Hi, we want a small robot floor sweeper that also wipes, for a consumer brand that will sell it as a low-priced gift and have it made under contract. Think of people in small flats with hard floors who want crumbs, hair and dust dealt with and won't pay for a clever robot. It has to be cheap, and we plan on 300,000 a year. How and where the pieces get made is up to you.

It runs on three ordinary AA cells (IEC LR6, up to 14.5 mm across and 50.5 mm long) and should go for two hours on a fresh alkaline set. There will be children about, so getting at the cells must need a tool. It has to go under a sofa: no more than 70 mm high and 180 mm across, though soft bristles may stick out further. Keep it under 350 g with cells. It should move at 0.2 m/s or better, clean a strip at least 140 mm wide, get over 1 mm floor joints, and hold 10 g of dust. When it meets a wall or a chair leg it must find another way by itself. It doesn't need to map the room.

One button on top, on and off, nothing to set up. Emptying the dust and changing the damp cloth must both be possible by hand, without tools. It'll be put together by hand on a line, so please make it hard to plug or fit anything the wrong way round.

## Design

Heights are above the floor, +y is forward, and the origin is the body's centre.

**1. What the floor and the cells allow**

Two hours at about 0.5 A takes 1.0 Ah from the cells, so the whole machine gets 4.5 V × 0.51 A = 2.3 W. That pays for two small motors. I plan for 285 g. The cells keep the centre of mass at or behind the middle, so with the front wheels at y = 45 and the rear ones at y = -42 the front pair carries at most 0.285 × 9.81 × 42/87 = 1.35 N. The hard case is a jam: someone holds the wheels while the motor stalls.

**2. Leaving a wall without a controller**

Two driven wheels, bump switches and a controller would do it, but they add a motor, electronics and testing to a cheap product. Instead, one motor drives a pair of wheels in a turret that swivels freely. A gear on a vertical stem at its centre drives the axle through 22:12 bevels.

With the body held, spinning the wheels needs friction × 11 mm × 22/12 = 20 mm × friction at that gear. Swinging the turret needs only friction × 13 mm, half the track. So the turret swings first and the robot leaves in a new direction. At a friction coefficient of 0.6 that takes at most 0.6 × 1.35 × 13 = 10.5 mN m. In free running a drag of 0.1 N puts only 0.1 × 11 × 22/12 = 2 mN m on the turret, so it holds its course.

The wheels' outer corners sweep a radius of √(16.5² + 11²) = 19.8 mm, inside a well of 21 mm.

**3. From 9,000 rpm to walking pace**

Stages of 2:1 alone would need six pairs to reach about 65:1. A single-start worm on a 20-tooth wheel gives 20:1 at once, and a 16:26 and a 14:28 pair complete it. With the bevels the axle turns at 9,000 / 35.5 = 254 rpm, or 0.29 m/s on 22 mm wheels. Two 14:28 pairs would give 0.24 m/s and fall below 0.2 m/s once the cells sag to about 3.8 V (4.5 × 0.2 / 0.24). This gearing holds it down to 4.5 × 0.2 / 0.29 = 3.1 V.

The brushes need 2 × 2 mN m × 0.5 / 20 = 0.1 mN m at the motor, and the wheels 1.1 / 35.5 = 0.031. At one third efficiency that is about 0.4 mN m, against 0.7 running and 4 stalled from a 130-size motor.

The gears are acetal and the worm is nylon, so unlike plastics run together where the sliding is worst. The pins are 2 mm steel. On a plain 2 mm shaft the idler pulley, which differs from the drive pulley only in its 2.15 mm bore, would slip on and turn loose. So the worm wheel's shaft is 2.4 mm thick above its collar. Nor does the drive pulley fit the idler pin: its blind bore stops it 4 mm too high.

**4. Sweeping the full width from the same motor**

Separate brush motors would add cost and current. The worm wheel's shaft carries a pulley with 21 teeth, which meshes with an equal idler 10.5 mm away on the middle gear's pin, so the two brushes turn opposite ways. Rubber belts give 2:1 and 225 rpm, and slip if a brush jams.

The brushes stand at x = ±49 and reach 30.5 mm. That leaves 37 mm between them, which the 45 mm intake covers. Three fans per brush pass 11 times a second, once per 26 mm of travel, 4.5 mm more than the bristles' free length of 21.5 mm.

**5. Cells and blower in one stack**

The cells lie across the rear and the blower stands above them. A 25 mm long 130 motor standing upright there would lift the top face from 55 to 67.7 mm and leave 2.3 mm for the button. A flat 300-size motor, 12.3 mm long, keeps the button's top at 60.

The 35 mm impeller has a tip speed of 18 m/s at 10,000 rpm, good for about 200 Pa (½ × 1.2 × 18²).

**6. Keeping the dust out of the filter**

Air rises through a chimney whose hood throws the dirt forward into the well. A baffle under the lid sends the air round through the deep sides before it reaches the mesh. The well holds an estimated 65 ml. The lid hinges at the seam, opens by a nail notch, and leans on the button's collar when open.

**7. A cloth that doesn't stop the robot**

A cloth pressed down with 0.5 N at a friction of 0.5 would drag 0.25 N, and I estimate that the turret runs straight only up to 0.2 N on a dusty floor. So the cloth hangs from a hook strip on a seat sloped by 2.5°. Its front is held clear and its free rear half wipes by its own weight.

**8. Leads that can't be swapped**

The plugs have 2, 3 and 4 ways for blower, supply and travel motor. A 0.75 A resettable fuse guards the supply and a 0.35 A one the travel motor; both sit on the board behind the switch. Two forks of the base keep the leads under the dust well and below the belts, and none crosses a joint.

**9. Large mouldings that still line up**

Of the base's four cups for the shell's bosses, one is close, the one diagonally opposite is a slot, and two have 0.5 mm extra. Shrinkage then can't bind them. The front panel's three seats are slots that point at the button, so its collar stays centred.

**Making**

- Shell, panel, lid, base, hatch, button, housings, turret, wheels and impeller: injection-moulded ABS, walls mostly 1.2 to 1.5 mm with draft. The base needs no slides; the shell needs one for its vents.
- Gears and pulleys: moulded acetal, with slides for the belt grooves. Brush hubs: moulded polypropylene, drilled and tufted.
- Tyres and intake lip: moulded TPE.
- Axle, worm wheel shaft and idler pin: cold headed, knurled at their press fits except under the idler pin's cap.
- Cell contacts: stamped steel, nickel plated. Button face: blanked aluminium.
- Mesh, hook strip and cloth: die cut.
- Bought: motors, switch, fuses, belts, connectors, rear wheel pins, screws, printed warning label.

**Assembly and service**

1. Push the contacts into the base and snap in the rear wheels.
2. Load and close the gearbox, fit its pulleys and screw it down.
3. From below, fit turret, bevel gear, wheeled axle and turret cover.
4. Fit brush pulleys and belts, then intake, blower and board. Plug in the leads.
5. Screw the panel to the shell, set the button on its switch and close the shell with four screws from below.
6. Fit filter and lid, stick the warning label on the lid, then fit brushes, cells, hatch and cloth.

The user lifts the lid to empty it, peels off the cloth and pulls off the brushes. The hatch needs a screwdriver.

**Check against the brief**

- Size: met, 160 mm across of 180 and 60 high of 70; the bristles reach about 16 mm past the rim.
- Mass: met by estimate, 285 g of 350.
- Speed: met by calculation, 0.29 m/s at 4.5 V and 0.2 m/s at 3.1 V; missed once the cells sag below that; if they do within two hours, the motors must draw less. The brushes pass only once per 26 mm, so the two-hour test must watch both voltage and sweeping.
- Strip: met for reach, about 159 mm between the outer bristle tips against 140, though coverage thins at its edges; how much of it gets picked up is to be tested.
- Floor joints of 1 mm: to be tested. Brush hubs and intake lip clear 1.6 mm, but from rest the free rear wheels need about 1.45 × 3.9 / 7 = 0.8 N to climb a square 1 mm step, so the robot relies on its momentum. From rest it's a miss, as the turret swings above about 0.35 N; larger or less loaded rear wheels have to be worked out.
- Dust: to be tested; 10 g fills the well at 10 / 65 = 0.15 g/ml, but only about 22 cm² × 12.3 mm = 27 ml lies below the chimney's mouth. Dust above that can fall back out, so unless it packs to 0.37 g/ml the mouth must sit higher.
- Two hours: to be tested on alkaline cells.
- Finding another way: to be tested; by calculation the turret swings before its wheels spin.
- Cells behind a tool (hatch screw), cloth (hook strip) and dust (snap lid) by hand, one button: met.
- Largest cells: met; three take 43.5 of the bay's 44.3 mm, and 50.5 leaves 5.3 mm for the spring.
- Hard to fit wrongly: met for the plugs; 8 mm screws serve throughout, so no lengths can be mixed up. The two gear pulleys can't be swapped, but the idler pulley still slips on upside down and then misses the drive pulley's teeth, so the line must check that both brushes turn. The intake lip fits back to front too, and the two sprung bridge contacts can be swapped, as can the two end contacts, of which only one has a spring: missed until each of these fits only one way.
- Cost: not shown; two motors and no controller help, but parts, moulds and line time at 300,000 a year are still to be costed.

Open points: the turret has no home direction, so the path is random. The wiping is light; how heavy a cloth the 0.2 N of drag allows must be worked out. In a hand jam the bevel pinion's teeth see about 46 MPa, against acetal's yield of about 65, until the fuse trips; with two 14:28 pairs it would be 46 × 80 / 65 = 57 MPa. The 46 MPa assumes one third efficiency; at 47 % the teeth reach yield, so the bevels need a wider face. The shell has sharp inside corners, so a fall is unproven and needs radii there, then a drop test on the first mouldings.

Nothing senses a stair edge, so the robot can drive off one and hit a child below. A label on the lid and a warning in the manual say to run it only where a door or gate shuts off every stair; where that is ignored, the risk remains. This hazard stays open: it needs a device that stops the robot at an edge, which isn't in the model yet.

design.py (build123d, millimetres) builds the pieces and their assembly, and ends with product, the parts list, where each made piece names the folder of its shop programs. Its other words: bodies: what moves as one, the first standing still; joins: how the copies of a body hold; joints: a tree, each at 0 in the pose drawn; holds_by: the pair that keeps a setting, or hand, or load; loose: taken away before the rest moves; stops: copies that meet at the end of a range; couples: gears, screws, belts and cables; rolls: how it runs on the floor; cables: drawn only; order: each copy with the way it comes from, and how far; show: about six seconds of the product at work; along: threaded on before the wire is fixed; planet: wheels on a carrier; limbs: a latch, tab or flap that bends as part of its piece; yearly: how many are made in a year; spec: the ratings, loads, sizes and flows of such a product; drives: what moves each axis; tools: tool points with their payload. Part 1 of 3:

FILE: design.py
"""Mini floor sweeper for three AA cells: bump-and-go turret, two belt-driven side brushes, blower and mop. +y is forward."""

from functools import cache
from math import acos, atan, atan2, copysign, cos, degrees, hypot, pi, radians, sin, tan

from build123d import *


# ---------------------------------------------------------------- mouldings and screws
WALL, THIN, DRAFT = 1.5, 1.2, 1
SCREW_D, SCREW_L, SCREW_HEAD_D, SCREW_HEAD_H = 2.3, 8, 4.4, 1.9  # one screw serves throughout
PILOT_D, CLEAR_D, COUNTERBORE_D, BOSS_D = 1.8, 2.6, 5, 5
PIN_D, PRESS_D, RUN_D = 2, 1.98, 2.15
DOWEL_D, DOWEL_OFF = 1.6, 3.8

# ---------------------------------------------------------------- skin
BODY_R, RIM_R, RIM_INNER_R, GROOVE_R, PANEL_R = 80, 79.3, 75.4, 72.8, 71
UNDER, DECK, TOP = 4.5, 51.5, 55  # heights above the floor
FLOOR, CEILING, PLATE = UNDER + WALL, DECK - WALL, TOP - WALL
SEAM_Y, SEAM_GAP, SEAM_CORNER, EDGE_R = 8.4, 0.5, 1.5, 0.5
NOTCH = [(72.4, 12.7), (73.2, 5.2), (83, -2), (83, 8.4)]
NOTCH_FLARE, NOTCH_BEVEL, BEVEL_RISE = 0.45, 3.4, 20
RECESS_R, RECESS_HALF, RECESS_MOUTH = 77.1, 8.3, 12
GRIP_HALF = 9  # nail notch in the lid's skirt
BUTTON_AT, BUTTON_R, BUTTON_TOP, BUTTON_TRAVEL = (0, 25), 13.95, 60, 2.5
COLLAR_R, COLLAR_BORE_R, COLLAR_TOP, COLLAR_FOOT = 15.3, 14.3, 59, 52
FACE_D, FACE_T = 26, 0.4
VENT_PITCH, VENT_W, VENT_H, VENT_ZS = 13, 7, 9, (26, 37)  # three columns in the rear wall, their sizes
VENT_SEAM_ANGLE, VENT_SEAM_DEPTH = 17.5, 0.3  # a line down the wall on each side of them
TOWERS = [(s * x, y) for x, y in ((20, 67.5), (37.5, -59.5)) for s in (1, -1)]
TOWER_D, TOWER_TOP, TOWER_CUP = 8.4, 42, 1.5
CUP_D, CUP_FLOAT, CUP_LEAD, TOWER_CLEAR_D = BOSS_D + 0.05, 0.5, 0.4, 2.9
PANEL_SCREWS, PANEL_SEAT = [(60, 20), (-60, 20), (0, 66)], 46.5

# ---------------------------------------------------------------- lid and dust well
HINGE_Y, HINGE_Z, HINGE_X, HINGE_D, HINGE_PLAY = 3.2, 52.4, 58, 2, 0.1
LID_OPEN = 119  # it leans on the button's collar
CLIP_W, CLIP_L, CLIP_SNAP, LUG_W = 5, 8, 0.4, 1.5
KNUCKLE_HALF, CLIP_TOP = CLIP_W / 2 + LUG_W, HINGE_Z - HINGE_D / 2 - HINGE_PLAY
CATCH_X, CATCH_Y, CATCH_Z, CATCH_W, CATCH_T, BARB, CATCH_BEND = 46, -48.5, 42, 6, 1.2, 0.6, 5.6
BARB_RAMP, CATCH_TIP = 1, CATCH_Z - 3
DUST_HALF, DUST_FRONT, DUST_REAR, DUST_CORNER, DUST_BOTTOM = 46, -0.5, -61.5, 33, 27.5
TUNNEL_HALF, TUNNEL_FRONT, TUNNEL_TOP = 27.5, -18.9, 45.4  # room for the blower under the well
PLATFORM = TUNNEL_TOP + THIN
HOOD_Y, HOOD_TOP, HOOD_SLOPE, SILL, SPOUT_HALF = -10.6, 51.3, 35, 41, 18.3  # the chimney's hood and its mouth
BAFFLE_Y, BAFFLE_HALF = -20, 31
FILTER_D, FILTER_H, FILTER_LIP, MESH_D, MESH_T = 30, 2.7, 2, 29, 0.5
FILTER_SEAT = PLATFORM + FILTER_H - THIN
LABEL_L, LABEL_W, LABEL_T = 50, 20, 0.2

# ---------------------------------------------------------------- underside, its sizes
INTAKE_AT, INTAKE_L, INTAKE_W, INTAKE_SCREW_X, INTAKE_SEAT = (0, -14), 45, 8, 29.5, 13.5
LIP_SQUEEZE, LIP_REAR, LIP_FRONT = 0.25, 1.6, 3
CELL_D, CELL_L, CELL_PITCH, CELL_Z = 14.3, 50.3, 14.6, 13.3  # IEC LR6
BAY_Y, BAY_HALF_L, BAY_HALF_W, BAY_ROOF = -45, 28.6, 22.3, 20.7
BAY_TOP = BAY_ROOF + WALL
HATCH_T, HATCH_PLAY, HATCH_SCREW, HATCH_SEAT, TAB_W = 1.4, 0.2, (33.3, BAY_Y), 7.8, 6
HATCH_R = 76
CONTACT_X, CONTACT_T, CONTACT_W, CONTACT_H, TAG_W, TAG_H, BRIDGE_TAG_H = 27.9, 0.5, 11, 12.4, 3.4, 4.6, 3.3
CONTACT_RECESS, TAG_BARB = 0.6, 0.2  # the plus pip of an LR6 cell stands 1 proud at least
SPRING_D, SPRING_WIRE, SPRING_FREE = 5, 0.5, 8.5
SPRING_L = 2 * CONTACT_X - CELL_L
REAR_X, REAR_Y, REAR_R, REAR_W, REAR_PIN_L = 48, -42, 8, 6, 18
REAR_SEAT_D, JAW_T, JAW_L, JAW_BARB_L, JAW_THROAT = 2.1, 0.9, 3.6, 0.8, 1.7
JAW_ROOT, JAW_CREST, REAR_SEAT_Z = REAR_W / 2 + 0.8 + THIN, REAR_R - 1.1, REAR_R - (REAR_SEAT_D - PIN_D) / 2
STRIP_L, STRIP_W, STRIP_T, MOP_L, MOP_W, MOP_T, CLOTH_CORNER = 52, 19, 1.5, 72, 36, 2, 0.5
# The strip holds the mop's front half 0.8 or more clear of the floor; the free rear half slopes down and wipes by its own weight.
MOP_SLOPE, MOP_LEAD, HOOK_SINK = 2.5, 1, 0.6
STRIP_FRONT = BAY_Y + STRIP_W / 2

# ---------------------------------------------------------------- turret
TURRET_AT, WELL_R, WELL_ROOF = (0, 45), 21, 23
WELL_TOP = WELL_ROOF + WALL
WHEEL_R, WHEEL_W, RIM_SEAT_R, TYRE_STRETCH, TRACK, AXLE_L = 11, 7, 9, 0.2, 26, 31
TURRET_R, TURRET_HALF, TURRET_TOP, NECK_D, TURRET_SCREW_Y, TURRET_SEAT = 14.5, 8.9, 20.2, 7.8, 11, 8.5
NECK_TOP, NECK_PLAY, NECK_BOSS_D, THRUST_D = 28.8, 0.2, 10, 11
STEM_D, STEM_FLATS, STEM_END, KEY_L = 5, 4, 15.8, 2.8
BEVEL_MODULE, BEVEL_TEETH, PINION_TEETH, BEVEL_FACE, BEVEL_WEB = 0.6, 22, 12, 2.5, 1.2
PINION_SEAT_D, PINION_FRONT = 2.4, 4.8

# ---------------------------------------------------------------- gearbox, about the turret's axis
MODULE, BACKLASH, PRESSURE_ANGLE = 0.5, 0.12, 20
WORM_WHEEL_TEETH, SMALL_TEETH, LARGE_TEETH, PULLEY_TEETH = 20, 14, 28, 21
FIRST_SMALL_TEETH, FIRST_LARGE_TEETH = 16, 26  # the pair next to the worm, at the same centres
CENTRES = MODULE * (SMALL_TEETH + LARGE_TEETH) / 2
SHAFT_AT = (CENTRES / 2, CENTRES * sin(radians(60)))
IDLER_AT = (-SHAFT_AT[0], SHAFT_AT[1])
WORM_R, WORM_LEAD, WORM_THREAD_L, WORM_HUB, WORM_BACKLASH = 2.5, pi * MODULE, 5.5, 2.6, 0.2
WORM_GAP = 2.3  # from the motor's face to the worm's hub
WORM_WHEEL_HELIX = 4  # the worm's lead angle is 5.7; this much strips from the mould
WORM_Y = SHAFT_AT[1] - WORM_R - MODULE * WORM_WHEEL_TEETH / 2
CASE_BOTTOM, SPLIT, COVER_TOP = WELL_TOP + 0.1, 35.2, 40.2
CASE_LEFT, CASE_FRONT, EAR_T = -14.8, 18.6, 1.5
LOW_STAGE, HIGH_STAGE, PINION_H, WHEEL_H, WORM_WHEEL_H = 27.6, 31.1, 3.6, 2.5, 2
END_FLOAT, PEG_D, PEG_L, WEB_SINK = 0.1, 2.6, 3, 1.1
TURRET_GEAR_FOOT = LOW_STAGE + 0.2
TURRET_GEAR_TOP = TURRET_GEAR_FOOT + WHEEL_H
MOTOR_X, MOTOR_D, MOTOR_FLATS, MOTOR_L, MOTOR_SHAFT = 13, 20.1, 15.1, 25, 9.5  # 130 size
MOTOR_NOSE_D, MOTOR_TAIL_D = 6.15, 10
GEARBOX_EARS = [(-17.7, 0, 90), (26, 15.9, 0), (29, -12.7, 180)]
SHAFT_FOOT, SHAFT_L, IDLER_PIN_L, PIN_HEAD_D, PIN_HEAD_H, PIN_COLLAR_H = 25.5, 21, 26, 3.2, 0.8, 4
SHAFT_COLLAR, PLAIN_PRESS_D = SPLIT + WORM_WHEEL_H / 2, 1.92
SHAFT_TOP_D = 2.4  # above its collar the worm wheel's shaft is too thick for the idler pulley
PULLEY_Z, BELT_Z, BELT_T, SMALL_GROOVE_R, LARGE_GROOVE_R, PULLEY_TOP = 41.2, 45.7, 1.2, 3.5, 7.6, 47.4
PIN_COLLAR_Z = PULLEY_TOP + 0.2

# ---------------------------------------------------------------- brushes
BRUSH_X, BRUSH_Y, BRUSH_R, BRUSH_ANGLE = 49, 44, 30.5, 47
TUFT_PITCH, TUFT_SPREAD = 27, 25
TUFT_ANGLES = [fan + k * TUFT_PITCH for fan in (0, 120, 240) for k in (-1, 0, 1)]
TUFT_D, TUFT_DEPTH, TUFT_Z, TUFT_RAKE, TUFT_DROOP = 1.8, 4, 3.5, 12, 7.6  # set at the rake, and bent up to the droop by the floor
HUB_R, HUB_BOTTOM, HUB_PARTING, HUB_SHOULDER, HUB_NECK_D, HUB_TOP, HUB_ROOF = 9, 1.6, 5.4, 6.4, 6.4, 17.5, 7.7
HUB_RIM_R = HUB_R + (HUB_PARTING - TUFT_Z) * tan(radians(TUFT_RAKE))
POST_TOP, BRUSH_PULLEY_FOOT, SPINDLE_D, SPINDLE_END_D, SPINDLE_FLOAT = 43, 43.8, 4, 3.5, 0.3
KEY_D, KEY_FLAT, KEY_PLAY, KEY_FOOT, BEAD_D, SPINDLE_TIP, SLIT_W, SLIT_TOP = 3.2, 1, 0.1, 9, 3.9, 7, 1.1, 15.6

# ---------------------------------------------------------------- blower
BLOWER_AT, BLOWER_Z, BLOWER_TOP, INLET_D = (0, -43), 35.3, 44.8, 21
FAN_MOTOR_D, FAN_MOTOR_L, FAN_SHAFT, FAN_MOTOR_GRIP = 24.4, 12.3, 7, 0.2  # 300 size
IMPELLER_R, IMPELLER_Z, IMPELLER_H, VANES = 17.5, 37.3, 5.7, 9
VOLUTE_RS, VOLUTE_SHIFT, OUTLET_Y, OUTLET_X = (20.35, 23.5), 1.35, -30, 6
BLOWER_EARS = [(19.5, 16.5), (-20.5, 17), (18, -16)]

# ---------------------------------------------------------------- switch board, about the button's axis
BOARD_Z, BOARD_T, BOARD_HALF, BOARD_REAR, BOARD_FRONT, BOARD_HOLE_D = 36.9, 1.6, 25.5, -13, 7, 2.7
BOARD_TOP = BOARD_Z + BOARD_T
BOARD_HOLES = [(12, -4), (-12, -4)]
BOARD_DOWELS, DOWEL_HOLE_D = [(x + copysign(DOWEL_OFF, x), y) for x, y in BOARD_HOLES], DOWEL_D + 0.1
SOCKETS = {"supply": (-20, -8.5), "blower": (-21, 1), "travel": (19.5, 2)}
WAYS = {"supply": 3, "blower": 2, "travel": 4}  # each lead has a plug of its own width, with its poles in the two end ways
SOCKET_PITCH, SOCKET_HOLE_D, PLUG_TOP = 2, 0.75, 7.6  # JST PH
SWITCH_W, SWITCH_STEM_W, SWITCH_HOLE_D = 8.5, 3, 0.9
SWITCH_PINS = [(x, y) for y in (2.7, -2.7) for x in (-2.5, 0, 2.5)]
FUSES = {"supply": (-5, -9), "travel": (5, -9)}
WIRE_D, FORK_T = 1.1, 2.2
LEFT_FORK, RIGHT_FORK = (-36.4, -6), (41, 27)  # guides for the leads

ADD, CUT = Mode.ADD, Mode.SUBTRACT
ON_BASE = (Align.CENTER, Align.CENTER, Align.MIN)
AXIS = [(0, 0)]


# ================================================================ sketches and features
def polar(radius, angle):
    return radius * cos(radians(angle)), radius * sin(radians(angle))


def shifted(origin, point):
    return origin[0] + point[0], origin[1] + point[1]


def outline(*corners, plane=Plane.XY):
    """A polygon; a corner's third number is its radius."""
    with BuildSketch() as shape:
        Polygon(*[c[:2] for c in corners], align=None)
        for corner in corners:
            if len(corner) == 3:
                fillet(shape.vertices().sort_by_distance((*corner[:2], 0))[0], corner[2])
    return plane * shape.sketch


def rectangle(x0, x1, y0, y1):
    with BuildSketch() as shape:
        with Locations(((x0 + x1) / 2, (y0 + y1) / 2)):
            Rectangle(abs(x1 - x0), abs(y1 - y0))
    return shape.sketch


def rounded(x0, x1, y0, y1, radius):
    with BuildSketch() as shape:
        with Locations(((x0 + x1) / 2, (y0 + y1) / 2)):
            RectangleRounded(abs(x1 - x0), abs(y1 - y0), radius)
    return shape.sketch


def oblong(at, length, width, angle=0):
    with BuildSketch() as shape:
        with Locations(at):
            SlotOverall(length, width, rotation=angle)
    return shape.sketch


def prism(sketch, z0, z1, draft=DRAFT, mode=ADD):
    """Extrudes a sketch from z0 to z1; it narrows toward z1."""
    for face in sketch.faces():
        face = Pos(0, 0, z0) * face
        extrude(face if face.normal_at().Z * (z1 - z0) > 0 else -face, abs(z1 - z0), taper=draft, mode=mode)


def post(places, d, z0, z1, draft=DRAFT, mode=ADD):
    """Round bosses or holes, d across at z0, narrowing toward z1."""
    height = abs(z1 - z0)
    radii = [d / 2, d / 2 - height * tan(radians(draft))][:: 1 if z1 > z0 else -1]
    with Locations(*[(x, y, min(z0, z1)) for x, y in places]):
        if draft:
            Cone(*radii, height, align=ON_BASE, mode=mode)
        else:
            Cylinder(d / 2, height, align=ON_BASE, mode=mode)


def hole(places, d, z0, z1):
    post(places, d, z0, z1, 0, CUT)


def block(x0, x1, y0, y1, z0, z1, mode=ADD):
    with Locations(((x0 + x1) / 2, (y0 + y1) / 2, (z0 + z1) / 2)):
        Box(abs(x1 - x0), abs(y1 - y0), abs(z1 - z0), mode=mode)


def turned(*profile, at=(0, 0), mode=ADD):
    """Revolves a profile of (radius, z) about an upright axis."""
    revolve(Pos(*at) * outline(*profile, plane=Plane.XZ), Axis((*at, 0), (0, 0, 1)), mode=mode)


def across(profile, x0, x1, mode=ADD):
    """Extrudes a profile of (y, z) along x."""
    extrude(outline(*profile, plane=Plane.YZ.offset(x0)), x1 - x0, dir=(1, 0, 0), mode=mode)


def rod(y, z, d, x0, x1, mode=ADD):
    """A cylinder along x."""
    with Locations(((x0 + x1) / 2, y, z)):
        Cylinder(d / 2, abs(x1 - x0), rotation=(0, 90, 0), mode=mode)


def lead_in(places, d, z, way, size=0.3):
    """Chamfers the mouth of a hole at z; the hole runs up (way 1) or down (way -1) from there."""
    post(places, d + 2 * size, z, z + way * (size + 0.1), 45, CUT)


def pilot(places, mouth, end):
    """Cored holes for tapping screws, from their chamfered mouth to their end."""
    post(places, PILOT_D + 0.04, mouth, end, 0.6, CUT)
    lead_in(places, PILOT_D, mouth, 1 if end > mouth else -1)


def slotted_cup(at, toward, d, brim, floor, lead):
    """A cup with a chamfered brim, in which a boss floats only along the line to `toward`."""
    angle = degrees(atan2(toward[1] - at[1], toward[0] - at[0]))
    prism(oblong(at, d + CUP_FLOAT, d, angle), brim, floor, mode=CUT)
    prism(oblong(at, d + CUP_FLOAT + 2 * lead, d + 2 * lead, angle), brim, brim - lead - 0.1, 45, CUT)


def flatted(d, flats, both=True):
    """A round with a flat at `flats` from its axis, on one side or on both."""
    with BuildSketch() as shape:
        Circle(d / 2)
        with Locations(*[(0, s * (flats + d / 2)) for s in ((1, -1) if both else (1,))]):
            Rectangle(2 * d, d, mode=CUT)
    return shape.sketch


def flank(module, teeth):
    """(radius, half the tooth's angle) along an involute flank: root, base circle, pitch circle, tip."""
    pitch = module * teeth / 2
    base, root = pitch * cos(radians(PRESSURE_ANGLE)), pitch - 1.25 * module

    def involute(radius):
        angle = acos(min(base / radius, 1))
        return tan(angle) - angle

    half = (pi * module - BACKLASH) / 4 / pitch + involute(pitch)
    points = [(r, degrees(half - involute(r))) for r in (max(base, root + 0.05), pitch, pitch + module)]
    return [(root, points[0][1] * points[0][0] / root * 1.02), *points]


@cache
def spur(teeth):
    """A spur gear's outline, with a tooth on +x."""
    side = flank(MODULE, teeth)
    left, right = ([polar(r, s * a) for r, a in side] for s in (1, -1))
    with BuildSketch() as tooth:
        with BuildLine():
            ThreePointArc(*right[1:])
            Line(right[3], left[3])
            ThreePointArc(*left[1:])
            Polyline(left[1], left[0], right[0], right[1])
        make_face()
    with BuildSketch() as shape:
        Circle(side[0][0] + 0.01)
        with PolarLocations(0, teeth):
            add(tooth.sketch)
    return shape.sketch


def bevel_teeth(teeth, mate, back):
    """A straight bevel gear above its apex at the origin, with a tooth on +x and its back face at z = back."""
    cone, reach = atan(teeth / mate), BEVEL_MODULE * hypot(teeth, mate) / 2
    spread = teeth / cos(cone)
    pitch, inner = BEVEL_MODULE * spread / 2, 1 - BEVEL_FACE / reach

    def on_back_cone(height, size=1):
        return size * (reach * sin(cone) + height * cos(cone)), size * (reach * cos(cone) - height * sin(cone))

    tip, toe, heel = on_back_cone(BEVEL_MODULE), on_back_cone(BEVEL_MODULE, inner), on_back_cone(-1.6 * BEVEL_MODULE, inner)
    turned((0, heel[1]), heel, toe, tip, (tip[0] - 0.03, back), (0, back))
    side = [polar(r, 180 / spread - a) for r, a in flank(BEVEL_MODULE, spread)]
    side.append((2 * side[3][0] - side[2][0], 2 * side[3][1] - side[2][1]))
    sections = []
    for size in (0.8 * inner, 1.35):
        left, right = ([(on_back_cone(u - pitch, size)[0], s * v * size, on_back_cone(u - pitch, size)[1]) for u, v in side] for s in (1, -1))
        flanks = [edge for p in (left, right) for edge in (Edge.make_line(*p[:2]), Edge.make_three_point_arc(*p[1:4]), Edge.make_line(*p[3:]))]
        sections.append(Wire([*flanks, Edge.make_line(left[0], right[0]), Edge.make_line(left[4], right[4])]))
    with PolarLocations(0, teeth, 180 / teeth):
        add(Solid.make_loft(sections, ruled=True), mode=CUT)


def treads(radius, width, count, depth):
    """Grooves across a wheel's running face."""
    with PolarLocations(radius, count, 180 / count):
        Box(2 * depth, 0.9, width + 2, mode=CUT)


# ================================================================ top shell, front panel, lid, button
def notch(side, grow):
    with BuildSketch() as shape:
        Polygon(*[(side * x, y) for x, y in NOTCH[::side]], align=None)
        if grow:
            offset(amount=grow, kind=Kind.INTERSECTION)
    return shape.sketch


def dust_outline(grow):
    x, front, rear = DUST_HALF + grow, DUST_FRONT + grow, DUST_REAR - grow
    return outline((-x, rear, DUST_CORNER + grow), (x, rear, DUST_CORNER + grow), (x, front, 5 + grow), (-x, front, 5 + grow))


def tunnel_outline(grow):
    return rounded(-TUNNEL_HALF - grow, TUNNEL_HALF + grow, -BODY_R, TUNNEL_FRONT + grow, 5 + grow)


def segment(radius, y, side, corner=0):
    """What lies of a disc ahead of y (side 1) or behind it (side -1)."""
    with BuildSketch() as shape:
        Circle(radius)
        with Locations((0, y - side * radius)):
            Rectangle(3 * radius, 2 * radius, mode=CUT)
        if corner:
            fillet([v for v in shape.vertices() if abs(v.Y - y) < 0.01], corner)
    return shape.sketch


def finger_recess():
    with BuildPart() as recess:
        turned((0, DECK), (RECESS_R - 0.5, DECK, 0.8), (RECESS_R + 0.2, TOP + 1), (0, TOP + 1))
        prism(outline((-RECESS_MOUTH, -71), (-RECESS_HALF, -78.5), (RECESS_HALF, -78.5), (RECESS_MOUTH, -71)), TOP + 1, DECK - 0.5, 8, Mode.INTERSECT)
    return recess.part


def shell_room():
    """The room inside the shell, round the dust well."""
    with BuildPart() as well:
        prism(dust_outline(THIN), DECK, DUST_BOTTOM)
        prism(tunnel_outline(0), DUST_BOTTOM - 1, TUNNEL_TOP, mode=CUT)
    with BuildPart() as room:
        turned((0, FLOOR), (BODY_R - WALL, FLOOR), (RIM_R - WALL, PLATE, 0.5), (RIM_INNER_R + 0.8, PLATE), (GROOVE_R + 0.8, CEILING), (0, CEILING))
        for side in (1, -1):
            prism(notch(side, NOTCH_FLARE + WALL), TOP + 1, UNDER, 0.5, CUT)
        mouth, back = RECESS_MOUTH + 1.9, RECESS_HALF + 0.6
        prism(outline((-mouth, -70.5), (-back, -80.5), (back, -80.5), (mouth, -70.5)), TOP, CEILING, mode=CUT)
        add(well.part, mode=CUT)
    return room.part


def under_hood(sketch, drop):
    """An upright of the chimney that ends at the hood's slope, or `drop` below it."""
    rear, front = (HOOD_Y + y for y in (-20, 4))
    low, high = (HOOD_TOP - drop + (y - HOOD_Y) * tan(radians(HOOD_SLOPE)) for y in (rear, front))
    with BuildPart() as upright:
        prism(sketch, DUST_BOTTOM, HOOD_TOP)
        across([(rear, low), (front, high), (front, TOP + 1), (rear, TOP + 1)], -INTAKE_L, INTAKE_L, CUT)
    return upright.part


def flue():
    return under_hood(oblong(INTAKE_AT, INTAKE_L - 0.7, INTAKE_W - 0.7), WALL)


def spout():
    """The chimney's mouth, which looks forward from under the hood."""
    with BuildPart() as mouth:
        prism(rectangle(-SPOUT_HALF, SPOUT_HALF, HOOD_Y - 0.5, HOOD_Y + 4), DECK, SILL, 2)
    return mouth.part


def dust_room():
    """The dust well: deep in front and at the sides, shallow over the blower."""
    with BuildPart() as room:
        prism(dust_outline(0), DECK, DUST_BOTTOM + THIN)
        prism(tunnel_outline(THIN), DUST_BOTTOM - 1, PLATFORM, mode=CUT)
        half = INTAKE_L / 2 + 0.9
        add(under_hood(rounded(-half, half, -26, INTAKE_AT[1] + INTAKE_W / 2 + 0.9, 4.9), 0), mode=CUT)
        post([BLOWER_AT], FILTER_D + 2 * THIN, PLATFORM - 0.5, FILTER_SEAT, mode=CUT)
    return room.part


def vents(depth):
    """The exhaust windows, from `depth` inside the rear wall outward."""
    with BuildPart() as windows:
        with BuildSketch(Plane.XZ.offset(BODY_R - depth)):
            with Locations(*[(k * VENT_PITCH, z) for k in (-1, 0, 1) for z in VENT_ZS]):
                RectangleRounded(VENT_W, VENT_H, 2.5)
        extrude(amount=depth + 1)
    return windows.part


@cache
def make_top_shell():
    with BuildPart() as shell:
        turned((0, FLOOR), (BODY_R, FLOOR), (RIM_R, TOP, EDGE_R), (RIM_INNER_R, TOP, 1), (GROOVE_R, DECK, 2), (0, DECK))
        add(shell_room(), mode=CUT)
        add(dust_room(), mode=CUT)
        add(finger_recess(), mode=CUT)
        add(vents(6), mode=CUT)
        for side in (1, -1):
            prism(notch(side, NOTCH_FLARE), TOP + 1, UNDER, 0.5, CUT)
            # the rear rim ends in a bevel, which runs out at the outer corner
            inner, outer = (Vector(side * x, y, TOP) for x, y in NOTCH[1:3])
            along = (outer - inner).normalized()
            face = Plane(inner, x_dir=along.cross(Vector(0, 0, side)), z_dir=along * -side)
            extrude(outline((0, -NOTCH_BEVEL), (NOTCH_BEVEL + 0.2, 0.2), (0, 0.2), plane=face), 12, dir=along + Vector(0, 0, tan(radians(BEVEL_RISE))), mode=CUT)
            # seam beside the vents
            turn = Rot(0, 0, side * VENT_SEAM_ANGLE - 90)
            vee = outline((BODY_R - VENT_SEAM_DEPTH, 0), (BODY_R + 0.2, -0.5), (BODY_R + 0.2, 0.5), plane=Plane.XY.offset(FLOOR))
            extrude(turn * vee, TOP - FLOOR + 1, dir=(turn * Pos(RIM_R - BODY_R, 0, TOP - FLOOR)).position, mode=CUT)
        # air comes up the chimney, whose hood throws the dirt forward into the well, and leaves through the filter seat
        add(flue(), mode=CUT)
        add(spout(), mode=CUT)
        hole([BLOWER_AT], FILTER_D - 0.1, PLATFORM, PLATFORM + 3)
        lead_in([BLOWER_AT], FILTER_D - 0.1, FILTER_SEAT, -1, 0.2)
        hole([BLOWER_AT], INLET_D + 0.4, TUNNEL_TOP - 0.5, PLATFORM + 1)
        # the deck is open under the front panel and where the lid's nose and skirt swing down
        edge = HINGE_Y - 0.9
        with BuildSketch(Plane.XY.offset(CEILING - 0.5)):
            add(segment(PANEL_R + 0.3, 0, 1))
            add(rectangle(4.5 - PANEL_R, PANEL_R - 4.5, -1, edge), mode=CUT)
            add(segment(BODY_R, SEAM_Y + 0.6, 1), mode=CUT)
            add(outline((-48, SEAM_Y), (48, SEAM_Y), (48, 58, 28), (-48, 58, 28)))
        extrude(amount=WALL + 1, mode=CUT)
        for side in (1, -1):
            # pivot bar between two cheeks
            x, half, r = side * HINGE_X, KNUCKLE_HALF + 0.2, HINGE_D / 2
            across([(HINGE_Y - 5, CEILING), (edge, CEILING), (HINGE_Y + 0.6, HINGE_Z - 0.6), (HINGE_Y, HINGE_Z), (HINGE_Y, HINGE_Z + r),
                    (HINGE_Y - 3, HINGE_Z + r), (HINGE_Y - 5, DECK)], x - half - 2, x + half + 2)
            block(x - half, x + half, HINGE_Y - CLIP_L - THIN - 0.5, HINGE_Y + 2, CEILING - 1, TOP, CUT)
            rod(HINGE_Y, HINGE_Z, HINGE_D, x - half - 2, x + half + 2)
            # slot and ledge for the lid's catch
            x, half, ledge = side * CATCH_X, CATCH_W / 2 + 0.3, CATCH_Y - 0.1
            across([(ledge, CATCH_Z), (ledge - 1.3, CATCH_Z), (ledge - 2.7, CEILING), (ledge - 2.7, DECK), (ledge - 1.5, DECK)], x - half + 0.3, x + half - 0.3)
            across([(ledge, CATCH_Z), (CATCH_Y + 2.5, CATCH_Z), (CATCH_Y + 2.5, DECK), (ledge - 1.5, DECK)], x - half, x + half, CUT)
        # a boss over each brush pulley backs its spindle while the brush is pushed on
        post(BRUSHES, 4.6, CEILING + 0.5, PULLEY_TOP + SPINDLE_FLOAT)
        post(BRUSHES, 2.2, DECK, PULLEY_TOP + SPINDLE_FLOAT + THIN, mode=CUT)
        # screw bosses for the base; the cups for the front panel's bosses are slots toward the button, and centre the collar on it
        post(TOWERS, BOSS_D + 0.2, CEILING + 0.5, TOWER_TOP)
        pilot(TOWERS, TOWER_TOP, CEILING)
        post(PANEL_SCREWS, BOSS_D + 3, CEILING + 0.5, PANEL_SEAT - WALL)
        for at in PANEL_SCREWS:
            slotted_cup(at, BUTTON_AT, BOSS_D + 0.04, DECK, PANEL_SEAT, 0.3)
        hole(PANEL_SCREWS, CLEAR_D, PANEL_SEAT - WALL, PANEL_SEAT)
    return shell.part


def top_plate(builder, side):
    """Front panel (side 1) or lid (side -1): a plate with a skirt round its arc, open toward the seam."""
    edge = SEAM_Y + side * SEAM_GAP / 2
    prism(segment(PANEL_R, edge, side, SEAM_CORNER), DECK, TOP)
    fillet(builder.faces().sort_by(Axis.Z)[-1].edges(), EDGE_R)
    prism(segment(PANEL_R - THIN, edge + side * 2.5, side), DECK, PLATE, 0, CUT)
    block(-PANEL_R + 3.5, PANEL_R - 3.5, edge - 3, edge + 3, DECK, PLATE, CUT)


@cache
def make_front_panel():
    with BuildPart() as panel:
        top_plate(panel, 1)
        turned((0, COLLAR_FOOT), (COLLAR_R + 0.1, COLLAR_FOOT), (COLLAR_R + 0.15, TOP - 0.5), (COLLAR_R + 0.3, TOP - 0.5), (COLLAR_R + 0.3, TOP),
               (COLLAR_R + 0.07, TOP + 0.5), (COLLAR_R, COLLAR_TOP, 0.5), (0, COLLAR_TOP), at=BUTTON_AT)
        post([BUTTON_AT], 2 * COLLAR_BORE_R + 0.15, COLLAR_FOOT, COLLAR_TOP, 0.6, CUT)
        lead_in([BUTTON_AT], 2 * COLLAR_BORE_R + 0.1, COLLAR_FOOT, 1, 0.25)
        post(PANEL_SCREWS, BOSS_D, PLATE, PANEL_SEAT)
        pilot(PANEL_SCREWS, PANEL_SEAT, PLATE + 0.2)
    return panel.part


@cache
def make_dust_lid():
    with BuildPart() as lid:
        top_plate(lid, -1)
        # the skirt is open at the finger recess, so that a nail goes under the plate
        prism(rectangle(-GRIP_HALF, GRIP_HALF, -PANEL_R - 2, -PANEL_R + 4), DECK, PLATE, 15, CUT)
        # a rib lies on the deck all round the well, and three pegs keep the filter in its seat
        prism(dust_outline(THIN), PLATE, DECK, 0)
        prism(dust_outline(0.1), PLATE, DECK, 0, CUT)
        post([shifted(BLOWER_AT, polar(MESH_D / 2 - 1, angle)) for angle in (90, 210, 330)], 1.6, PLATE, PLATFORM + FILTER_H + MESH_T + 0.3)
        # a baffle behind the chimney sends the air round through the well's deep sides
        prism(oblong((0, BAFFLE_Y), 2 * BAFFLE_HALF, 1.1), PLATE, PLATFORM + 0.4, 0.6)
        for side in (1, -1):
            # the pivot bar lies between two pairs of lugs, on a long finger that lets it duck under the front pair
            x, root, room = side * HINGE_X, HINGE_Y - CLIP_L, HINGE_D / 2 + HINGE_PLAY
            crest, foot = CLIP_TOP + HINGE_D - CLIP_SNAP, CLIP_TOP - THIN
            across([(root - THIN, PLATE), (root - THIN + 0.06, foot), (HINGE_Y + 2.6, foot), (HINGE_Y + 2.6, CLIP_TOP - 0.6), (HINGE_Y + 1.6, CLIP_TOP - 0.02),
                    (root, CLIP_TOP + 0.1, 0.5), (root, PLATE)], x - CLIP_W / 2, x + CLIP_W / 2)
            for x0 in (x - KNUCKLE_HALF, x + CLIP_W / 2):
                block(x0, x0 + LUG_W, HINGE_Y - room - THIN, HINGE_Y - room, DECK, PLATE)
                across([(HINGE_Y + 0.5, PLATE), (HINGE_Y + 1, crest), (HINGE_Y + 1.3, crest), (HINGE_Y + 2.6, PLATE)], x0, x0 + LUG_W)
            # catch: its barb has a ramp each way, so that a finger opens and shuts it
            x, front, tip = side * CATCH_X, CATCH_Y + CATCH_T, CATCH_Y - BARB
            across([(front + 0.14, PLATE), (front, CATCH_TIP), (CATCH_Y + 0.25, CATCH_TIP), (tip, CATCH_Z - BARB_RAMP - 0.3), (tip, CATCH_Z - BARB_RAMP),
                    (CATCH_Y, CATCH_Z), (CATCH_Y, DECK), (tip, DECK), (tip, PLATE)], x - CATCH_W / 2, x + CATCH_W / 2)
    return lid.part


@cache
def make_button():
    flange, seat, inside = COLLAR_FOOT - THIN, BUTTON_TOP - FACE_T, BUTTON_TOP - FACE_T - 1.3
    socket = BOARD_TOP + SWITCH_W + BUTTON_TRAVEL
    with BuildPart() as button:
        turned((0, inside), (BUTTON_R - 1.25, inside, 0.6), (BUTTON_R - 1.1, flange), (COLLAR_R, flange), (COLLAR_R, COLLAR_FOOT), (BUTTON_R + 0.08, COLLAR_FOOT),
               (BUTTON_R, BUTTON_TOP, 0.4), (FACE_D / 2 + 0.05, BUTTON_TOP), (FACE_D / 2 + 0.05, seat), (0, seat))
        # socket for the switch's square stem
        half = SWITCH_STEM_W / 2 - 0.04
        prism(rounded(-2.6, 2.6, -2.6, 2.6, 1), inside, socket)
        block(-half, half, -half, half, socket, socket + 3, CUT)
        prism(rectangle(-half, half, -half, half), socket + 3, inside, mode=CUT)
    return button.part


def make_button_face():
    with BuildPart() as face:
        Cylinder(FACE_D / 2, FACE_T, align=ON_BASE)
    return face.part


def make_filter_frame():
    with BuildPart() as frame:
        r = FILTER_D / 2
        turned((r - 1.5, 0.1), (r - 0.2, 0.1), (r, 0.4), (r, FILTER_H - THIN), (r + FILTER_LIP - 0.1, FILTER_H - THIN), (r + FILTER_LIP, FILTER_H),
               (r - 2.6, FILTER_H), (r - 2.6, FILTER_H - THIN), (r - 1.6, FILTER_H - THIN))
        with Locations((0, 0, FILTER_H - THIN)):
            for angle in (0, 90):
                Box(FILTER_D - 4, THIN, THIN, rotation=(0, 0, angle), align=ON_BASE)
    return frame.part


def make_filter_mesh():
    with BuildPart() as mesh:
        Cylinder(MESH_D / 2, MESH_T, align=ON_BASE)
    return mesh.part


def make_warning_label():
    with BuildPart() as label:
        extrude(rounded(-LABEL_L / 2, LABEL_L / 2, -LABEL_W / 2, LABEL_W / 2, 2), LABEL_T)
    return label.part


# ================================================================ base and what sits in it
BRUSHES = [(BRUSH_X, BRUSH_Y), (-BRUSH_X, BRUSH_Y)]
GEARBOX_SCREWS = [shifted(TURRET_AT, ear) for ear in GEARBOX_EARS]
BLOWER_SCREWS = [shifted(BLOWER_AT, ear) for ear in BLOWER_EARS]
BOARD_SCREWS = [shifted(BUTTON_AT, at) for at in BOARD_HOLES]
INTAKE_SCREWS = [(s * INTAKE_SCREW_X, INTAKE_AT[1]) for s in (1, -1)]
TAB_YS = [BAY_Y + s * CELL_PITCH / 2 for s in (1, -1)]
TAB_EDGE, TAB_TOP = -BAY_HALF_L - WALL - 0.2, FLOOR + 1.3
END_CONTACTS = [(-1, BAY_Y + CELL_PITCH), (1, BAY_Y - CELL_PITCH)]  # plus, minus
BRIDGE_CONTACTS = [(1, BAY_Y + CELL_PITCH / 2), (-1, BAY_Y - CELL_PITCH / 2)]
BRIDGE_W, BRIDGE_TAGS = CONTACT_W + CELL_PITCH, (CELL_PITCH / 2, -CELL_PITCH / 2)
CONTACTS = [*((*at, CONTACT_W, (0,)) for at in END_CONTACTS), *((*at, BRIDGE_W, BRIDGE_TAGS) for at in BRIDGE_CONTACTS)]
TAG_HOLE_D, TAG_HOLE_Y = 1.2, CONTACT_H + TAG_H - 1.7


def bay_outline(grow, corner):
    return rounded(-BAY_HALF_L - grow, BAY_HALF_L + grow, BAY_Y - BAY_HALF_W - grow, BAY_Y + BAY_HALF_W + grow, corner)


def hatch_outline(grow):
    """The hatch laps on past the bay to the rear rim."""
    with BuildSketch() as shape:
        add(rectangle(-BAY_HALF_L - grow, BAY_HALF_L + grow, -BODY_R, BAY_Y + BAY_HALF_W + grow))
        Circle(HATCH_R + grow, mode=Mode.INTERSECT)
        fillet(shape.vertices(), 1 + grow)
    return shape.sketch


def hatch_ear(grow):
    x, y = HATCH_SCREW
    r = COUNTERBORE_D / 2 + THIN + grow
    return outline((BAY_HALF_L - 1, y - r), (x + r, y - r, r - 0.1), (x + r, y + r, r - 0.1), (BAY_HALF_L - 1, y + r))


def cell_bay():
    """The room for three AA cells, with seats for the contacts and cradles in its roof."""
    ribs, seat = CONTACT_X - CONTACT_RECESS, UNDER + HATCH_T
    with BuildPart() as bay:
        prism(hatch_outline(0), UNDER, seat, 0)
        prism(rounded(-ribs, ribs, BAY_Y - BAY_HALF_W, BAY_Y + BAY_HALF_W, 0.6), seat, BAY_ROOF, 0.55)
        for side, y, width, tags in CONTACTS:
            # each contact lies in a recess of the end wall, and its tags are tight in slits of the roof
            back, half = side * (CONTACT_X + CONTACT_T), width / 2 + 0.25
            prism(rectangle(side * (ribs - 1), back + side * 0.16, y - half, y + half), seat, BAY_ROOF, 0.6)
            for off in tags:
                block(side * (CONTACT_X + 0.02), back - side * 0.01, y + off - TAG_W / 2 + 0.04, y + off + TAG_W / 2 - 0.04, BAY_ROOF, BAY_TOP)
        with BuildPart(mode=CUT):
            for x in (14, -14):
                prism(rounded(x - 0.6, x + 0.6, BAY_Y - 30, BAY_Y + 30, 0.3), BAY_ROOF, CELL_Z + 3.5)
            for k in (-1, 0, 1):
                rod(BAY_Y + k * CELL_PITCH, CELL_Z, CELL_D + 0.3, -20, 20, CUT)
    return bay.part


def wire_fork(at, angle, gap, floor, top):
    """A rib on the base, with a slot `gap` wide from its top down to `floor`."""
    prism(oblong(at, gap + 5.4, FORK_T, angle), FLOOR, top, 0.6)
    prism(oblong(at, gap + 2 * FORK_T, gap, angle + 90), top, floor, mode=CUT)


@cache
def make_base():
    with BuildPart() as base:
        turned((0, UNDER), (BODY_R - 0.4, UNDER, 1), (BODY_R - 0.4, FLOOR), (0, FLOOR))
        for side in (1, -1):
            prism(notch(side, 0), UNDER, FLOOR, 0, CUT)
        # low rim that backs the shell's edge
        r = BODY_R - WALL - 0.65
        for start, arc in ((14, 15), (55, 70), (151, 15), (186, 168)):
            section = outline((r - THIN, FLOOR), (r, FLOOR), (r - 0.06, FLOOR + 3), (r - 0.4, FLOOR + 4), (r - THIN + 0.07, FLOOR + 4), plane=Plane.XZ)
            revolve(Rot(0, 0, start) * section, Axis.Z, arc)
        # housings that stand on the floor
        post([TURRET_AT], 2 * (WELL_R + WALL), FLOOR, WELL_TOP)
        post(BRUSHES, 2 * (HUB_R + 1.5 + WALL), FLOOR, HUB_ROOF + WALL)
        post(BRUSHES, HUB_NECK_D + 2.9, FLOOR, POST_TOP, 0.8)
        post(TOWERS, TOWER_D, FLOOR, TOWER_TOP + TOWER_CUP, 0.5)
        prism(bay_outline(WALL, 2), FLOOR, BAY_TOP, 0.5)
        prism(hatch_outline(THIN), FLOOR, UNDER + HATCH_T + THIN, 0)
        prism(hatch_ear(HATCH_PLAY + THIN), FLOOR, HATCH_SEAT + WALL)
        post([HATCH_SCREW], BOSS_D - 0.4, HATCH_SEAT + WALL, HATCH_SEAT + SCREW_L, 0.6)
        post(INTAKE_SCREWS, BOSS_D, FLOOR, INTAKE_SEAT)
        post(BLOWER_SCREWS, BOSS_D, BAY_TOP, BLOWER_Z, 0.5)
        post(GEARBOX_SCREWS[:1], BOSS_D, WELL_TOP, SPLIT - EAR_T, 0.5)
        tall_posts = ((GEARBOX_SCREWS[1:], SPLIT - EAR_T), (BOARD_SCREWS, BOARD_Z))
        for places, top in tall_posts:
            post(places, BOSS_D + 0.6, FLOOR, top, 0.6)
        for at in BOARD_DOWELS:
            # a rib on each of the board's posts carries a dowel, which centres the button in its collar
            x, y = shifted(BUTTON_AT, at)
            prism(oblong((x - copysign(1.2, x), y), 5, 2.5), FLOOR, BOARD_Z, 0.6)
            post([(x, y)], DOWEL_D, BOARD_Z, BOARD_TOP - 0.1, 1)
        turned((8, BAY_TOP), (9.2, BAY_TOP), (9.2, BLOWER_Z - FAN_MOTOR_L), (8, BLOWER_Z - FAN_MOTOR_L), at=BLOWER_AT)
        wire_fork(LEFT_FORK, 0, 6.8, BAY_TOP + 0.6, DUST_BOTTOM - 0.4)
        wire_fork(RIGHT_FORK, 90, WIRE_D + 0.4, SPLIT - 0.7, SPLIT + 3.5)
        for side in (1, -1):
            # rear wheel housing; the pin bears in a notch of each wall
            x, half, reach, r = side * REAR_X, JAW_ROOT - THIN, REAR_PIN_L / 2 + 0.15, REAR_SEAT_D / 2
            for grow, foot, mode in ((THIN, FLOOR, ADD), (0, UNDER, CUT)):
                y, top = REAR_R + 1.2 + grow, 2 * REAR_R + 1 + grow
                with BuildPart(mode=mode):
                    prism(rounded(x - half - grow, x + half + grow, REAR_Y - y, REAR_Y + y, 1 + grow), foot, top, 0.5)
                    across([(REAR_Y - y - 0.2, foot), (REAR_Y + y + 0.2, foot), (REAR_Y + y, top, 7 + grow), (REAR_Y - y, top, 7 + grow)], x - 9, x + 9, Mode.INTERSECT)
            mouth = [(r, REAR_SEAT_Z), (r, FLOOR), (r + 0.4, UNDER)]
            across([(REAR_Y + y, z) for y, z in mouth] + [(REAR_Y - y, z) for y, z in mouth[::-1]], x - reach, x + reach, CUT)
            for end in (1, -1):
                # each end of the pin snaps between two barbed jaws, which stand free over a window, and lies before a stop
                root, tip, stop = (x + end * off for off in (JAW_ROOT, JAW_ROOT + JAW_L, reach))
                block(root, stop, REAR_Y - r - JAW_T - 0.5, REAR_Y + r + JAW_T + 0.5, UNDER, FLOOR, CUT)
                prism(rectangle(stop, stop + end * 2 * THIN, REAR_Y - THIN / 2, REAR_Y + THIN / 2), FLOOR, REAR_R + 0.6)
                barb = [(r, FLOOR), (JAW_THROAT / 2, JAW_CREST), (JAW_THROAT / 2, REAR_SEAT_Z), (r, REAR_SEAT_Z)]
                for way in (1, -1):
                    block(root - end * THIN / 2, tip, REAR_Y + way * r, REAR_Y + way * (r + JAW_T), FLOOR, REAR_R + PIN_D / 2)
                    across([(REAR_Y + way * y, z) for y, z in barb], *sorted((tip - end * JAW_BARB_L, tip)))
            rod(REAR_Y, REAR_SEAT_Z, REAR_SEAT_D, x - reach, x + reach, CUT)
        # turret well; the boss in its roof bears the neck, stands on the turret with its foot, and centres the gearbox with its top
        post([TURRET_AT], 2 * WELL_R, UNDER, WELL_ROOF, mode=CUT)
        post([TURRET_AT], THRUST_D, WELL_ROOF, TURRET_TOP)
        post([TURRET_AT], NECK_BOSS_D, WELL_TOP, NECK_TOP)
        post([TURRET_AT], NECK_D + NECK_PLAY, TURRET_TOP, NECK_TOP, 0.55, CUT)
        lead_in([TURRET_AT], NECK_D + NECK_PLAY, TURRET_TOP, 1)
        # brush recesses; each post bears the hub's neck below and the spindle above
        post(BRUSHES, 2 * (HUB_R + 1.5), UNDER, HUB_ROOF, 2, CUT)
        post(BRUSHES, HUB_NECK_D + 0.35, HUB_ROOF, POST_TOP - 2.5, 0.8, CUT)
        lead_in(BRUSHES, HUB_NECK_D + 0.3, HUB_ROOF, 1)
        hole(BRUSHES, SPINDLE_D + 0.25, POST_TOP - 3, POST_TOP)
        # cell bay, the hatch's pocket and the windows for its tabs
        add(cell_bay(), mode=CUT)
        prism(hatch_ear(HATCH_PLAY), UNDER, HATCH_SEAT, 0.5, CUT)
        for y in TAB_YS:
            block(TAB_EDGE, -CONTACT_X + 2, y - TAB_W / 2 - HATCH_PLAY, y + TAB_W / 2 + HATCH_PLAY, UNDER, TAB_TOP + 0.2, CUT)
        prism(oblong(INTAKE_AT, INTAKE_L + 2 * THIN + 0.1, INTAKE_W + 2 * THIN + 0.1), UNDER, FLOOR, 0, CUT)
        # cups for the shell's bosses: the front right one centres the shell, the far one is a slot toward it and clocks it, the other two are wide
        (near, *wide, far), brim = TOWERS, TOWER_TOP + TOWER_CUP
        for places, d in (([near], CUP_D), (wide, CUP_D + CUP_FLOAT)):
            post(places, d, brim, TOWER_TOP, mode=CUT)
            lead_in(places, d, brim, -1, CUP_LEAD)
        slotted_cup(far, near, CUP_D, brim, TOWER_TOP, CUP_LEAD)
        # screw holes; the tall posts are cored from below
        post(TOWERS, COUNTERBORE_D + 0.8, UNDER, TOWER_TOP - WALL, 0.5, CUT)
        hole(TOWERS, TOWER_CLEAR_D, TOWER_TOP - WALL, TOWER_TOP)
        pilot([HATCH_SCREW], HATCH_SEAT, HATCH_SEAT + SCREW_L)
        for places, top in tall_posts:
            post(places, 3, UNDER, top - 7, 0.6, CUT)
        for places, foot, top in ((INTAKE_SCREWS, FLOOR, INTAKE_SEAT), (BLOWER_SCREWS, BAY_TOP + 2, BLOWER_Z),
                                  (GEARBOX_SCREWS, SPLIT - EAR_T - 7, SPLIT - EAR_T), (BOARD_SCREWS, BOARD_Z - 7, BOARD_Z)):
            pilot(places, top, foot)
    return base.part


@cache
def make_cell_hatch():
    with BuildPart() as hatch:
        prism(hatch_outline(-HATCH_PLAY), UNDER, UNDER + HATCH_T, 0)
        # sloping seat for the hook strip
        rear, drop = STRIP_FRONT - STRIP_W - 0.5, (STRIP_W + 0.5) * tan(radians(MOP_SLOPE))
        across([(STRIP_FRONT, UNDER), (rear, UNDER - drop), (rear - 2, UNDER), (rear, UNDER + 0.5)], -STRIP_L / 2 - 0.3, STRIP_L / 2 + 0.3)
        prism(hatch_ear(0), UNDER, HATCH_SEAT, 0.5)
        hole([HATCH_SCREW], COUNTERBORE_D, UNDER, HATCH_SEAT - THIN)
        hole([HATCH_SCREW], CLEAR_D, UNDER, HATCH_SEAT)
        for y in TAB_YS:
            side = outline((-BAY_HALF_L + 1.5, UNDER), (-BAY_HALF_L + 1.5, TAB_TOP), (TAB_EDGE - 1.6, TAB_TOP), (TAB_EDGE - 2, FLOOR + 0.8), (TAB_EDGE - 2, FLOOR),
                           (TAB_EDGE + 0.2, FLOOR), (TAB_EDGE + 0.5, UNDER), plane=Plane.XZ.offset(-y))
            extrude(side, TAB_W / 2, both=True)
    return hatch.part


def contact_corners(width, tags, tag_height):
    """A contact's blank: its lower edge is y = 0, and barbed tags stand on its upper edge."""
    half, edge, barb = width / 2, TAG_W / 2, CONTACT_H + WALL
    side = [(edge, CONTACT_H), (edge, barb), (edge + TAG_BARB, barb), (edge, barb + 0.8), (edge, CONTACT_H + tag_height, 0.8)]
    tag = side + [(-x, *rest) for x, *rest in side[::-1]]
    return [(-half, 0, 0.5), (half, 0, 0.5), (half, CONTACT_H, 1), *[(x + off, *rest) for off in tags for x, *rest in tag], (-half, CONTACT_H, 1)]

END_BLANK, BRIDGE_BLANK = contact_corners(CONTACT_W, (0,), TAG_H), contact_corners(BRIDGE_W, BRIDGE_TAGS, BRIDGE_TAG_H)


def make_end_contact():
    with BuildPart() as contact:
        extrude(outline(*END_BLANK), CONTACT_T)
        hole([(0, TAG_HOLE_Y)], TAG_HOLE_D, 0, CONTACT_T)
    return contact.part


def make_bridge_contact():
    with BuildPart() as contact:
        extrude(outline(*BRIDGE_BLANK), CONTACT_T)
    return contact.part


def make_cell_spring():
    with BuildPart() as spring:
        post(AXIS, SPRING_D, 0, SPRING_L, 0)
        hole(AXIS, SPRING_D - 2 * SPRING_WIRE, 0, SPRING_L)
    return spring.part


def make_intake_lip():
    """A soft mouth: high in front to let crumbs in, low behind, and still clear of a floor joint of 1 mm."""
    with BuildPart() as lip:
        prism(oblong((0, 0), INTAKE_L + 2 * THIN, INTAKE_W + 2 * THIN), FLOOR, LIP_REAR, 0.5)
        prism(oblong((0, 0), INTAKE_L + 5, INTAKE_W + 5), FLOOR, FLOOR + THIN, 0)
        prism(oblong((0, 0), INTAKE_L, INTAKE_W), FLOOR + THIN, 0, 0.5, CUT)
        across([(-2.5, LIP_REAR - 0.1), (9, 0), (9, LIP_FRONT), (1, LIP_FRONT)], -INTAKE_L, INTAKE_L, CUT)
    return lip.part


def make_intake_duct():
    foot = FLOOR + THIN - LIP_SQUEEZE
    with BuildPart() as duct:
        tube = oblong((0, 0), INTAKE_L + 2.5, INTAKE_W + 2.5)
        prism(tube, INTAKE_SEAT, foot, 0.5)
        prism(tube, INTAKE_SEAT, DUST_BOTTOM)
        prism(oblong((0, 0), 2 * INTAKE_SCREW_X + 6.4, 6.4), INTAKE_SEAT, INTAKE_SEAT + WALL, 0)
        prism(oblong((0, 0), INTAKE_L, INTAKE_W), foot, DUST_BOTTOM, mode=CUT)
        hole([(INTAKE_SCREW_X, 0), (-INTAKE_SCREW_X, 0)], CLEAR_D, INTAKE_SEAT, INTAKE_SEAT + WALL)
    return duct.part


def make_rear_wheel():
    r, w = REAR_R, REAR_W / 2
    half = [(RUN_D / 2, w + 0.5), (2.1, w + 0.5), (2.2, 0.6), (r - 1.9, 0.6), (r - 1.8, w), (r - 0.6, w), (r, w - 1.2)]
    with BuildPart() as wheel:
        turned(*half, *[(x, -z) for x, z in half[::-1]])
        treads(r, REAR_W, 20, 0.4)
    return wheel.part


def make_hook_strip():
    with BuildPart() as strip:
        extrude(rounded(-STRIP_L / 2, STRIP_L / 2, -STRIP_W / 2, STRIP_W / 2, CLOTH_CORNER), STRIP_T)
    return strip.part


def make_mop():
    with BuildPart() as mop:
        extrude(rounded(-MOP_L / 2, MOP_L / 2, -MOP_W / 2, MOP_W / 2, CLOTH_CORNER), MOP_T)
    return mop.part


# ================================================================ turret
TURRET_SCREWS = [(0, TURRET_SCREW_Y), (0, -TURRET_SCREW_Y)]


def turret_outline(grow):
    with BuildSketch() as shape:
        Circle(TURRET_R + grow)
        Rectangle(2 * (TURRET_HALF + grow), 4 * TURRET_R, mode=Mode.INTERSECT)
        fillet(shape.vertices(), 2 + grow)
    return shape.sketch


def make_turret():
    with BuildPart() as turret:
        prism(turret_outline(0), WHEEL_R, TURRET_TOP)
        with BuildPart(mode=CUT):
            prism(turret_outline(-THIN), WHEEL_R, TURRET_TOP - 1.3, 0.6)
            for _, y in TURRET_SCREWS:
                prism(oblong((0, y * 1.2), 9.2, 4.8, 90), TURRET_TOP, WHEEL_R, 0.6, CUT)
        # the neck runs greased in the base; the stem bears only at the foot of its bore, next to the bevel gear
        turned((0, TURRET_TOP), (NECK_D / 2, TURRET_TOP), (NECK_D / 2 - 0.08, NECK_TOP - 0.3), (NECK_D / 2 - 0.3, NECK_TOP), (0, NECK_TOP))
        post(AXIS, STEM_D + 0.6, NECK_TOP, TURRET_TOP - 2, 1.2, CUT)
        lead_in(AXIS, STEM_D + 0.6, NECK_TOP, -1, 0.2)
        post(TURRET_SCREWS, 3.9, WHEEL_R, WHEEL_R - 1, 3)
        pilot(TURRET_SCREWS, WHEEL_R - 1, TURRET_TOP - 2)
        rod(0, WHEEL_R, RUN_D, -TURRET_R, TURRET_R, CUT)
    return turret.part


def make_turret_cover():
    with BuildPart() as cover:
        prism(turret_outline(0), WHEEL_R, UNDER, 2)
        fillet(cover.faces().sort_by(Axis.Z)[0].edges(), 0.8)
        with BuildPart(mode=CUT):
            prism(turret_outline(-THIN), WHEEL_R, UNDER + THIN, 2)
            for _, y in TURRET_SCREWS:
                prism(oblong((0, y * 1.2), 11.6, 7.2, 90), UNDER, WHEEL_R, 1, CUT)
        post(TURRET_SCREWS, COUNTERBORE_D - 0.1, UNDER, TURRET_SEAT, 1, CUT)
        hole(TURRET_SCREWS, CLEAR_D, UNDER, WHEEL_R)
        post(TURRET_SCREWS, 4.1, WHEEL_R, WHEEL_R - 1.1, 3, CUT)
        rod(0, WHEEL_R, RUN_D, -TURRET_R, TURRET_R, CUT)
    return cover.part


# The pinion's back, with its gate, stands clear of the turret's wall; the far wheel's hub takes its thrust
BEVEL_BACK, PINION_BACK = STEM_END - WHEEL_R + 0.3, TURRET_HALF - THIN - 0.8


@cache
def make_bevel_gear():
    floor = STEM_END - WHEEL_R
    with BuildPart() as gear:
        bevel_teeth(BEVEL_TEETH, PINION_TEETH, BEVEL_BACK)
        post(AXIS, STEM_D + 2.4, BEVEL_BACK, floor + KEY_L)
        prism(flatted(STEM_D, STEM_FLATS / 2 + 0.05), floor, floor + KEY_L, 0, CUT)
        hole(AXIS, COUNTERBORE_D, 0, floor - BEVEL_WEB)
        hole(AXIS, CLEAR_D, 0, floor)
    return gear.part


@cache
def make_bevel_pinion():
    with BuildPart() as pinion:
        bevel_teeth(PINION_TEETH, BEVEL_TEETH, PINION_BACK)
        hole(AXIS, PIN_HEAD_D + 0.2, 0, PINION_FRONT)
        hole(AXIS, PINION_SEAT_D - 0.02, 0, PINION_BACK)
        lead_in(AXIS, PINION_SEAT_D - 0.02, PINION_FRONT, 1, 0.15)
    return pinion.part


def pin_profile(length, d=PIN_D):
    r = d / 2
    return [(0, 0), (r - 0.2, 0), (r, 0.3), (r, length - 0.3), (r - 0.2, length), (0, length)]


def make_pin(length):
    with BuildPart() as pin:
        turned(*pin_profile(length))
    return pin.part


def collar_profile(r, foot):
    """A collar that is upset on a shaft of radius r."""
    rim, top = PIN_HEAD_D / 2, foot + PIN_HEAD_H
    return [(r, foot), (rim - 0.15, foot), (rim, foot + 0.15), (rim, top - 0.15), (rim - 0.15, top), (r, top)]


AXLE_STEP = TURRET_HALF - THIN - 0.5
AXLE_PROFILE = [*pin_profile(AXLE_L)[:3],
                *[(r, AXLE_L / 2 + z) for r, z in ((PIN_D / 2, -AXLE_STEP - 0.35), (PINION_SEAT_D / 2, -AXLE_STEP), *collar_profile(PINION_SEAT_D / 2, PINION_FRONT - PIN_HEAD_H),
                                                   (PINION_SEAT_D / 2, AXLE_STEP), (PIN_D / 2, AXLE_STEP + 0.35))],
                *pin_profile(AXLE_L)[3:]]
SHAFT_PROFILE = [*pin_profile(SHAFT_L)[:3], *collar_profile(PIN_D / 2, SHAFT_COLLAR - SHAFT_FOOT)[:-1],
                 (SHAFT_TOP_D / 2, SHAFT_COLLAR - SHAFT_FOOT + PIN_HEAD_H), *pin_profile(SHAFT_L, SHAFT_TOP_D)[3:]]


def make_axle():
    """Its middle is thicker, so that the pinion passes clear over the wheel's knurl; a collar stops the pinion."""
    with BuildPart() as axle:
        turned(*AXLE_PROFILE)
    return axle.part


def make_worm_wheel_shaft():
    """The worm wheel is pressed up to its collar, and its foot stands on the floor of its bearing."""
    with BuildPart() as shaft:
        turned(*SHAFT_PROFILE)
    return shaft.part


IDLER_PIN_PROFILE = [(0, 0), (PIN_HEAD_D / 2 - 0.2, 0), (PIN_HEAD_D / 2, 0.2), (PIN_HEAD_D / 2, PIN_HEAD_H), (PIN_D / 2 + 0.15, PIN_HEAD_H), (PIN_D / 2, PIN_HEAD_H + 0.15),
                     *pin_profile(IDLER_PIN_L)[3:]]


def make_idler_pin():
    """Its head is caught between the gearbox and the turret well's roof."""
    with BuildPart() as pin:
        turned(*IDLER_PIN_PROFILE)
    return pin.part
